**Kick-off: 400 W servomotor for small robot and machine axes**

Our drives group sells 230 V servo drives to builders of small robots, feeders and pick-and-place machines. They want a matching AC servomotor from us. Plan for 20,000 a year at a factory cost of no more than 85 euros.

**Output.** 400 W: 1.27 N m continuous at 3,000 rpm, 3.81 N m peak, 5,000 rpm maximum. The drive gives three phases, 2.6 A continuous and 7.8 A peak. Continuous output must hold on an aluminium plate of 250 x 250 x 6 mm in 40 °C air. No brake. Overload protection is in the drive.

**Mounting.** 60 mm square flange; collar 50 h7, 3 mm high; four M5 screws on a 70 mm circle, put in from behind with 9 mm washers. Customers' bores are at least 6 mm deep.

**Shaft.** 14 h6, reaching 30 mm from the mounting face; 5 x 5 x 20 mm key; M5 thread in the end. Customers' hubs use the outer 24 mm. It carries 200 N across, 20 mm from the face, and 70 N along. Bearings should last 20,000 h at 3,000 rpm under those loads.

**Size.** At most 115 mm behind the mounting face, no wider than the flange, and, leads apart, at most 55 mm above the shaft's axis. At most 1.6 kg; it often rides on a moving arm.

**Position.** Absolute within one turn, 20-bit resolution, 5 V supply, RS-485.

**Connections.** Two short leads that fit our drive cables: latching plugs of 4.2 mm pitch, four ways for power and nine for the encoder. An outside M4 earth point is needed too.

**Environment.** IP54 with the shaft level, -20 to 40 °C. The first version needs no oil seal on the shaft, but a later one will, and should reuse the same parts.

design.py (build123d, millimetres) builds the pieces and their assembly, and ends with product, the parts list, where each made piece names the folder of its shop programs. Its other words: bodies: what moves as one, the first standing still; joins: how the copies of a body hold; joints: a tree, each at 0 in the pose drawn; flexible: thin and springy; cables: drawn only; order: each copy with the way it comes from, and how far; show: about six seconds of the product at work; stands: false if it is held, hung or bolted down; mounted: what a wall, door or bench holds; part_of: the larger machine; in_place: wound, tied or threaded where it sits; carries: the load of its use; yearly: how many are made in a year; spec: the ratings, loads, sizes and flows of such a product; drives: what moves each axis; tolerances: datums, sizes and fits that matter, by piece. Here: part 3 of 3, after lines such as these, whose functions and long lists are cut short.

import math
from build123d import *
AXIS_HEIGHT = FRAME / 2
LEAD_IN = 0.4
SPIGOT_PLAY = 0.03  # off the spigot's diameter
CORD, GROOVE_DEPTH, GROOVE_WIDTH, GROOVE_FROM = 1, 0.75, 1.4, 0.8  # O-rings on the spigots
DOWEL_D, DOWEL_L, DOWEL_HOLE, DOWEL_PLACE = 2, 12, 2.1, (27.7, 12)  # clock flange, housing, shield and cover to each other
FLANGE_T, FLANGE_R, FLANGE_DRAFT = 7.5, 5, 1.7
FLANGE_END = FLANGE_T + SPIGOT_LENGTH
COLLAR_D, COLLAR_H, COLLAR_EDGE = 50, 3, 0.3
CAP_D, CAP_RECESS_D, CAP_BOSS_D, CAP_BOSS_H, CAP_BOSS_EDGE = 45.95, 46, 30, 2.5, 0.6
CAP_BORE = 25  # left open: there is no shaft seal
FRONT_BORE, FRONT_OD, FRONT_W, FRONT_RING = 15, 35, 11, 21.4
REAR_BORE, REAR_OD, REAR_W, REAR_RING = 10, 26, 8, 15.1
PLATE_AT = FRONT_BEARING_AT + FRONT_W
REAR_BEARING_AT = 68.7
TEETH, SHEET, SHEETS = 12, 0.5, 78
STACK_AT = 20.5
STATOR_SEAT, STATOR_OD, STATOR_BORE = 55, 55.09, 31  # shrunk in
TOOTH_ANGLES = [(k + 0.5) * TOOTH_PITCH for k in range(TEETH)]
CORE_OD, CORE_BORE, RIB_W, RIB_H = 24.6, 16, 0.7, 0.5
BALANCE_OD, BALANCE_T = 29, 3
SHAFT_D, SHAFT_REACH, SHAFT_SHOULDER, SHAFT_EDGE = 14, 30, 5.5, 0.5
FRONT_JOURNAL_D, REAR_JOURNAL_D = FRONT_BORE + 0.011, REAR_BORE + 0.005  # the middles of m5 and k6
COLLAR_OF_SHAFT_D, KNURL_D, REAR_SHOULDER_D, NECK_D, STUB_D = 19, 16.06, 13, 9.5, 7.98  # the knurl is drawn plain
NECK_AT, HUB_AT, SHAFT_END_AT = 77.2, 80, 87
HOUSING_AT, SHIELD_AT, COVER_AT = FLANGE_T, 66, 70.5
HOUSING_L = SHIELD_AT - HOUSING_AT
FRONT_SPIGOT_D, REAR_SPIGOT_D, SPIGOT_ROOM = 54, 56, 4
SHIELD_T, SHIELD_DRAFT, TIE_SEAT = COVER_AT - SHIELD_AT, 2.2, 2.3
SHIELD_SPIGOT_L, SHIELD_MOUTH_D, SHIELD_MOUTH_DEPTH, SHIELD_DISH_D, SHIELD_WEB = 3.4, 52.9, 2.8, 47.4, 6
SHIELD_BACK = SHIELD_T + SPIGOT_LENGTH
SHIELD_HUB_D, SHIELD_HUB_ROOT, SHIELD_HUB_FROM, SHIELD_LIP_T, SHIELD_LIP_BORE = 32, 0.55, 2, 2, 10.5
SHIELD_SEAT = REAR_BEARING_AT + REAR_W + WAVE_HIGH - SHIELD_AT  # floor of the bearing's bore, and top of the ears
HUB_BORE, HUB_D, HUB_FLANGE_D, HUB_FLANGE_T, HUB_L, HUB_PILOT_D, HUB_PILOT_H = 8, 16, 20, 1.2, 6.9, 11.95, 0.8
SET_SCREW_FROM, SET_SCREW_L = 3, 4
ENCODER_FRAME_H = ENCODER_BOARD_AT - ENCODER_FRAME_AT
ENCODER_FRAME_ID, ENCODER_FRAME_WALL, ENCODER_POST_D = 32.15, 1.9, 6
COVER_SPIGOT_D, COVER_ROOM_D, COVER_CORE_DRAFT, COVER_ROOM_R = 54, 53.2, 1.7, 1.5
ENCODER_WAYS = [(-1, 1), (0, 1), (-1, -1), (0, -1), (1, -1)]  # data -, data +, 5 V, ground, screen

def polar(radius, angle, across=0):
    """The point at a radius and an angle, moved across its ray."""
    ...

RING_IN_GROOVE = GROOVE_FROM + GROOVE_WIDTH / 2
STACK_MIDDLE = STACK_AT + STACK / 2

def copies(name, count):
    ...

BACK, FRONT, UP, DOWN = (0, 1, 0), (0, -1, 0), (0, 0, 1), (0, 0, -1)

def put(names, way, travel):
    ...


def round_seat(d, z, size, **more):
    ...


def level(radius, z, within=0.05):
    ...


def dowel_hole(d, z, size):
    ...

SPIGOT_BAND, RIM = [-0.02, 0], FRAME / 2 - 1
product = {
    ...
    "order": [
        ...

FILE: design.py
        put(["Encoder plug-1", "Encoder plug boot-1", *copies("Encoder contact", len(ENCODER_WAYS))], FRONT, 10),
    ],
    "tolerances": {
        "Front flange": {"general": "ISO 2768-mK", "datums": [[RIM, 0, 0], [COLLAR_D / 2, 0, -COLLAR_H / 2]],
                         "features": [round_seat(COLLAR_D, -COLLAR_H / 2, "h7", ra=1.6), round_seat(FRONT_OD, FRONT_W / 2, "H6", position=0.02, ra=0.8),
                                      round_seat(FRONT_SPIGOT_D - SPIGOT_PLAY, FLANGE_END - 1, SPIGOT_BAND, position=0.03), round_seat(FRONT_SPIGOT_D - 2 * GROOVE_DEPTH, FLANGE_T + RING_IN_GROOVE, "h9"),
                                      level(RIM, FLANGE_T), level(FRONT_OD / 2 + 1, 0, 0.02), dowel_hole(DOWEL_D, FLANGE_T - 1, [-0.01, 0])]},
        "Bearing cap": {"general": "ISO 2768-mK", "features": [round_seat(CAP_BORE, -(COLLAR_H + CAP_BOSS_H) / 2, "H8", ra=1.6)]},  # the later oil seal's seat
        "Housing": {"general": "ISO 2768-mK", "datums": [[RIM, 0, 0], [STATOR_SEAT / 2, 0, HOUSING_L / 2]],
                    "features": [round_seat(STATOR_SEAT, HOUSING_L / 2, "JS7", ra=1.6), round_seat(FRONT_SPIGOT_D, SPIGOT_ROOM / 2, "H7", position=0.03, ra=1.6),
                                 round_seat(REAR_SPIGOT_D, HOUSING_L - SPIGOT_ROOM / 2, "H7", position=0.03, ra=1.6), level(RIM, HOUSING_L), level(STATOR_SEAT / 2 - 0.2, STACK_AT - HOUSING_AT, 0.1),
                                 *(dowel_hole(DOWEL_HOLE, z, "H10") for z in (1, HOUSING_L - 1))]},
        "Rear shield": {"general": "ISO 2768-mK", "datums": [[RIM, 0, 0], [(REAR_SPIGOT_D - SPIGOT_PLAY) / 2, 0, LEAD_IN + 0.4 - SHIELD_SPIGOT_L]],
                        "features": [round_seat(REAR_SPIGOT_D - SPIGOT_PLAY, LEAD_IN + 0.4 - SHIELD_SPIGOT_L, SPIGOT_BAND), round_seat(REAR_OD, SHIELD_SEAT - REAR_W / 2, "H7", position=0.02, ra=0.8),
                                     round_seat(COVER_SPIGOT_D - SPIGOT_PLAY, SHIELD_BACK - 1, SPIGOT_BAND, position=0.05), round_seat(SHIELD_HUB_D - SPIGOT_PLAY, SHIELD_SEAT + 1, "h8", position=0.05),
                                     round_seat(REAR_SPIGOT_D - 2 * GROOVE_DEPTH, -RING_IN_GROOVE, "h9"), round_seat(COVER_SPIGOT_D - 2 * GROOVE_DEPTH, SHIELD_T + RING_IN_GROOVE, "h9"),
                                     level(REAR_OD / 2 - 1, SHIELD_SEAT), dowel_hole(DOWEL_D, SHIELD_T / 2, [-0.01, 0])]},
        "Encoder cover": {"general": "ISO 2768-mK", "datums": [[RIM, 0, 0], [COVER_SPIGOT_D / 2, 0, SPIGOT_ROOM / 2]],
                          "features": [round_seat(COVER_SPIGOT_D, SPIGOT_ROOM / 2, "H8", ra=1.6), dowel_hole(DOWEL_HOLE, 1, "H10")]},
        "Shaft": {"general": "ISO 2768-mK", "datums": [[COLLAR_OF_SHAFT_D / 2 - 1, 0, PLATE_AT], [FRONT_JOURNAL_D / 2, 0, FRONT_W / 2]],
                  "features": [round_seat(SHAFT_D, -SHAFT_REACH / 2, "h6", position=0.02, ra=0.8), round_seat(FRONT_JOURNAL_D, FRONT_W / 2, [-0.004, 0.004], ra=0.4),
                               round_seat(REAR_JOURNAL_D, REAR_BEARING_AT + REAR_W / 2, [-0.004, 0.005], position=0.01, ra=0.4), round_seat(KNURL_D, STACK_MIDDLE, [-0.015, 0.015], position=0.03),
                               round_seat(STUB_D, HUB_AT + SET_SCREW_FROM, "h6", position=0.01), level(REAR_SHOULDER_D / 2 - 0.5, REAR_BEARING_AT), level(NECK_D / 2 - 0.3, HUB_AT)]},
        "Stator lamination": {"general": "ISO 2768-f", "datums": [[STATOR_OD / 2 - 2, 1, 0], [*polar(STATOR_OD / 2, TOOTH_ANGLES[0]), SHEET / 2]],
                              "features": [{"at": [*polar(STATOR_OD / 2, TOOTH_ANGLES[0]), SHEET / 2], "size": [-0.03, 0.05]},
                                           {"at": [*polar(STATOR_BORE / 2, TOOTH_ANGLES[0]), SHEET / 2], "size": [-0.04, 0.04], "position": 0.07}]},
        "Rotor lamination": {"general": "ISO 2768-f", "datums": [[CORE_OD / 2 - 1, 0, 0], [CORE_BORE / 2, 0, SHEET / 2]], "features": [round_seat(CORE_BORE, SHEET / 2, [-0.03, 0.03])]},
        "Balance ring": {"general": "ISO 2768-mK", "features": [round_seat(CORE_BORE, BALANCE_T / 2, "H7")]},
        "Encoder hub": {"general": "ISO 2768-mK", "datums": [[HUB_D / 2 - 1, 0, 0], [HUB_BORE / 2, 0, HUB_L / 2]],
                        "features": [round_seat(HUB_BORE, HUB_L / 2, "H7"), round_seat(HUB_PILOT_D, HUB_L + 0.2, "h7", position=0.02), level(HUB_FLANGE_D / 2 - 1, HUB_L)]},
        "Encoder frame": {"general": "ISO 2768-m", "datums": [[ENCODER_FRAME_ID / 2 + 1, 0, 0]], "features": [level(ENCODER_FRAME_ID / 2 + 1, ENCODER_FRAME_H, 0.08)]},
    },
    "show": [{"move": {"shaft": 90}, "seconds": 1}, {"move": {"shaft": -180}, "seconds": 1.5}, {"move": {"shaft": 1080}, "seconds": 2.5}, {"move": {"shaft": 720}, "seconds": 1}],
    "spec": {
        "grams": 1450,
        "volts": 230, "watts": 400, "ip": 54, "rpm": 5000, "celsius": [-20, 40],
        "mates": [["Front flange-1", "PCD 70"], ["Front flange-1", "M4"], ["Shaft-1", "M5"]],
        "loads": [{"on": "Shaft-1", "newtons": 200, "way": [0, 0, -1], "at": [0, -20, AXIS_HEIGHT]}, {"on": "Shaft-1", "newtons": 70, "way": [0, 1, 0], "at": [0, -SHAFT_REACH, AXIS_HEIGHT]},
                  {"joint": "shaft", "newton_metres": 3.81}],
    },
}
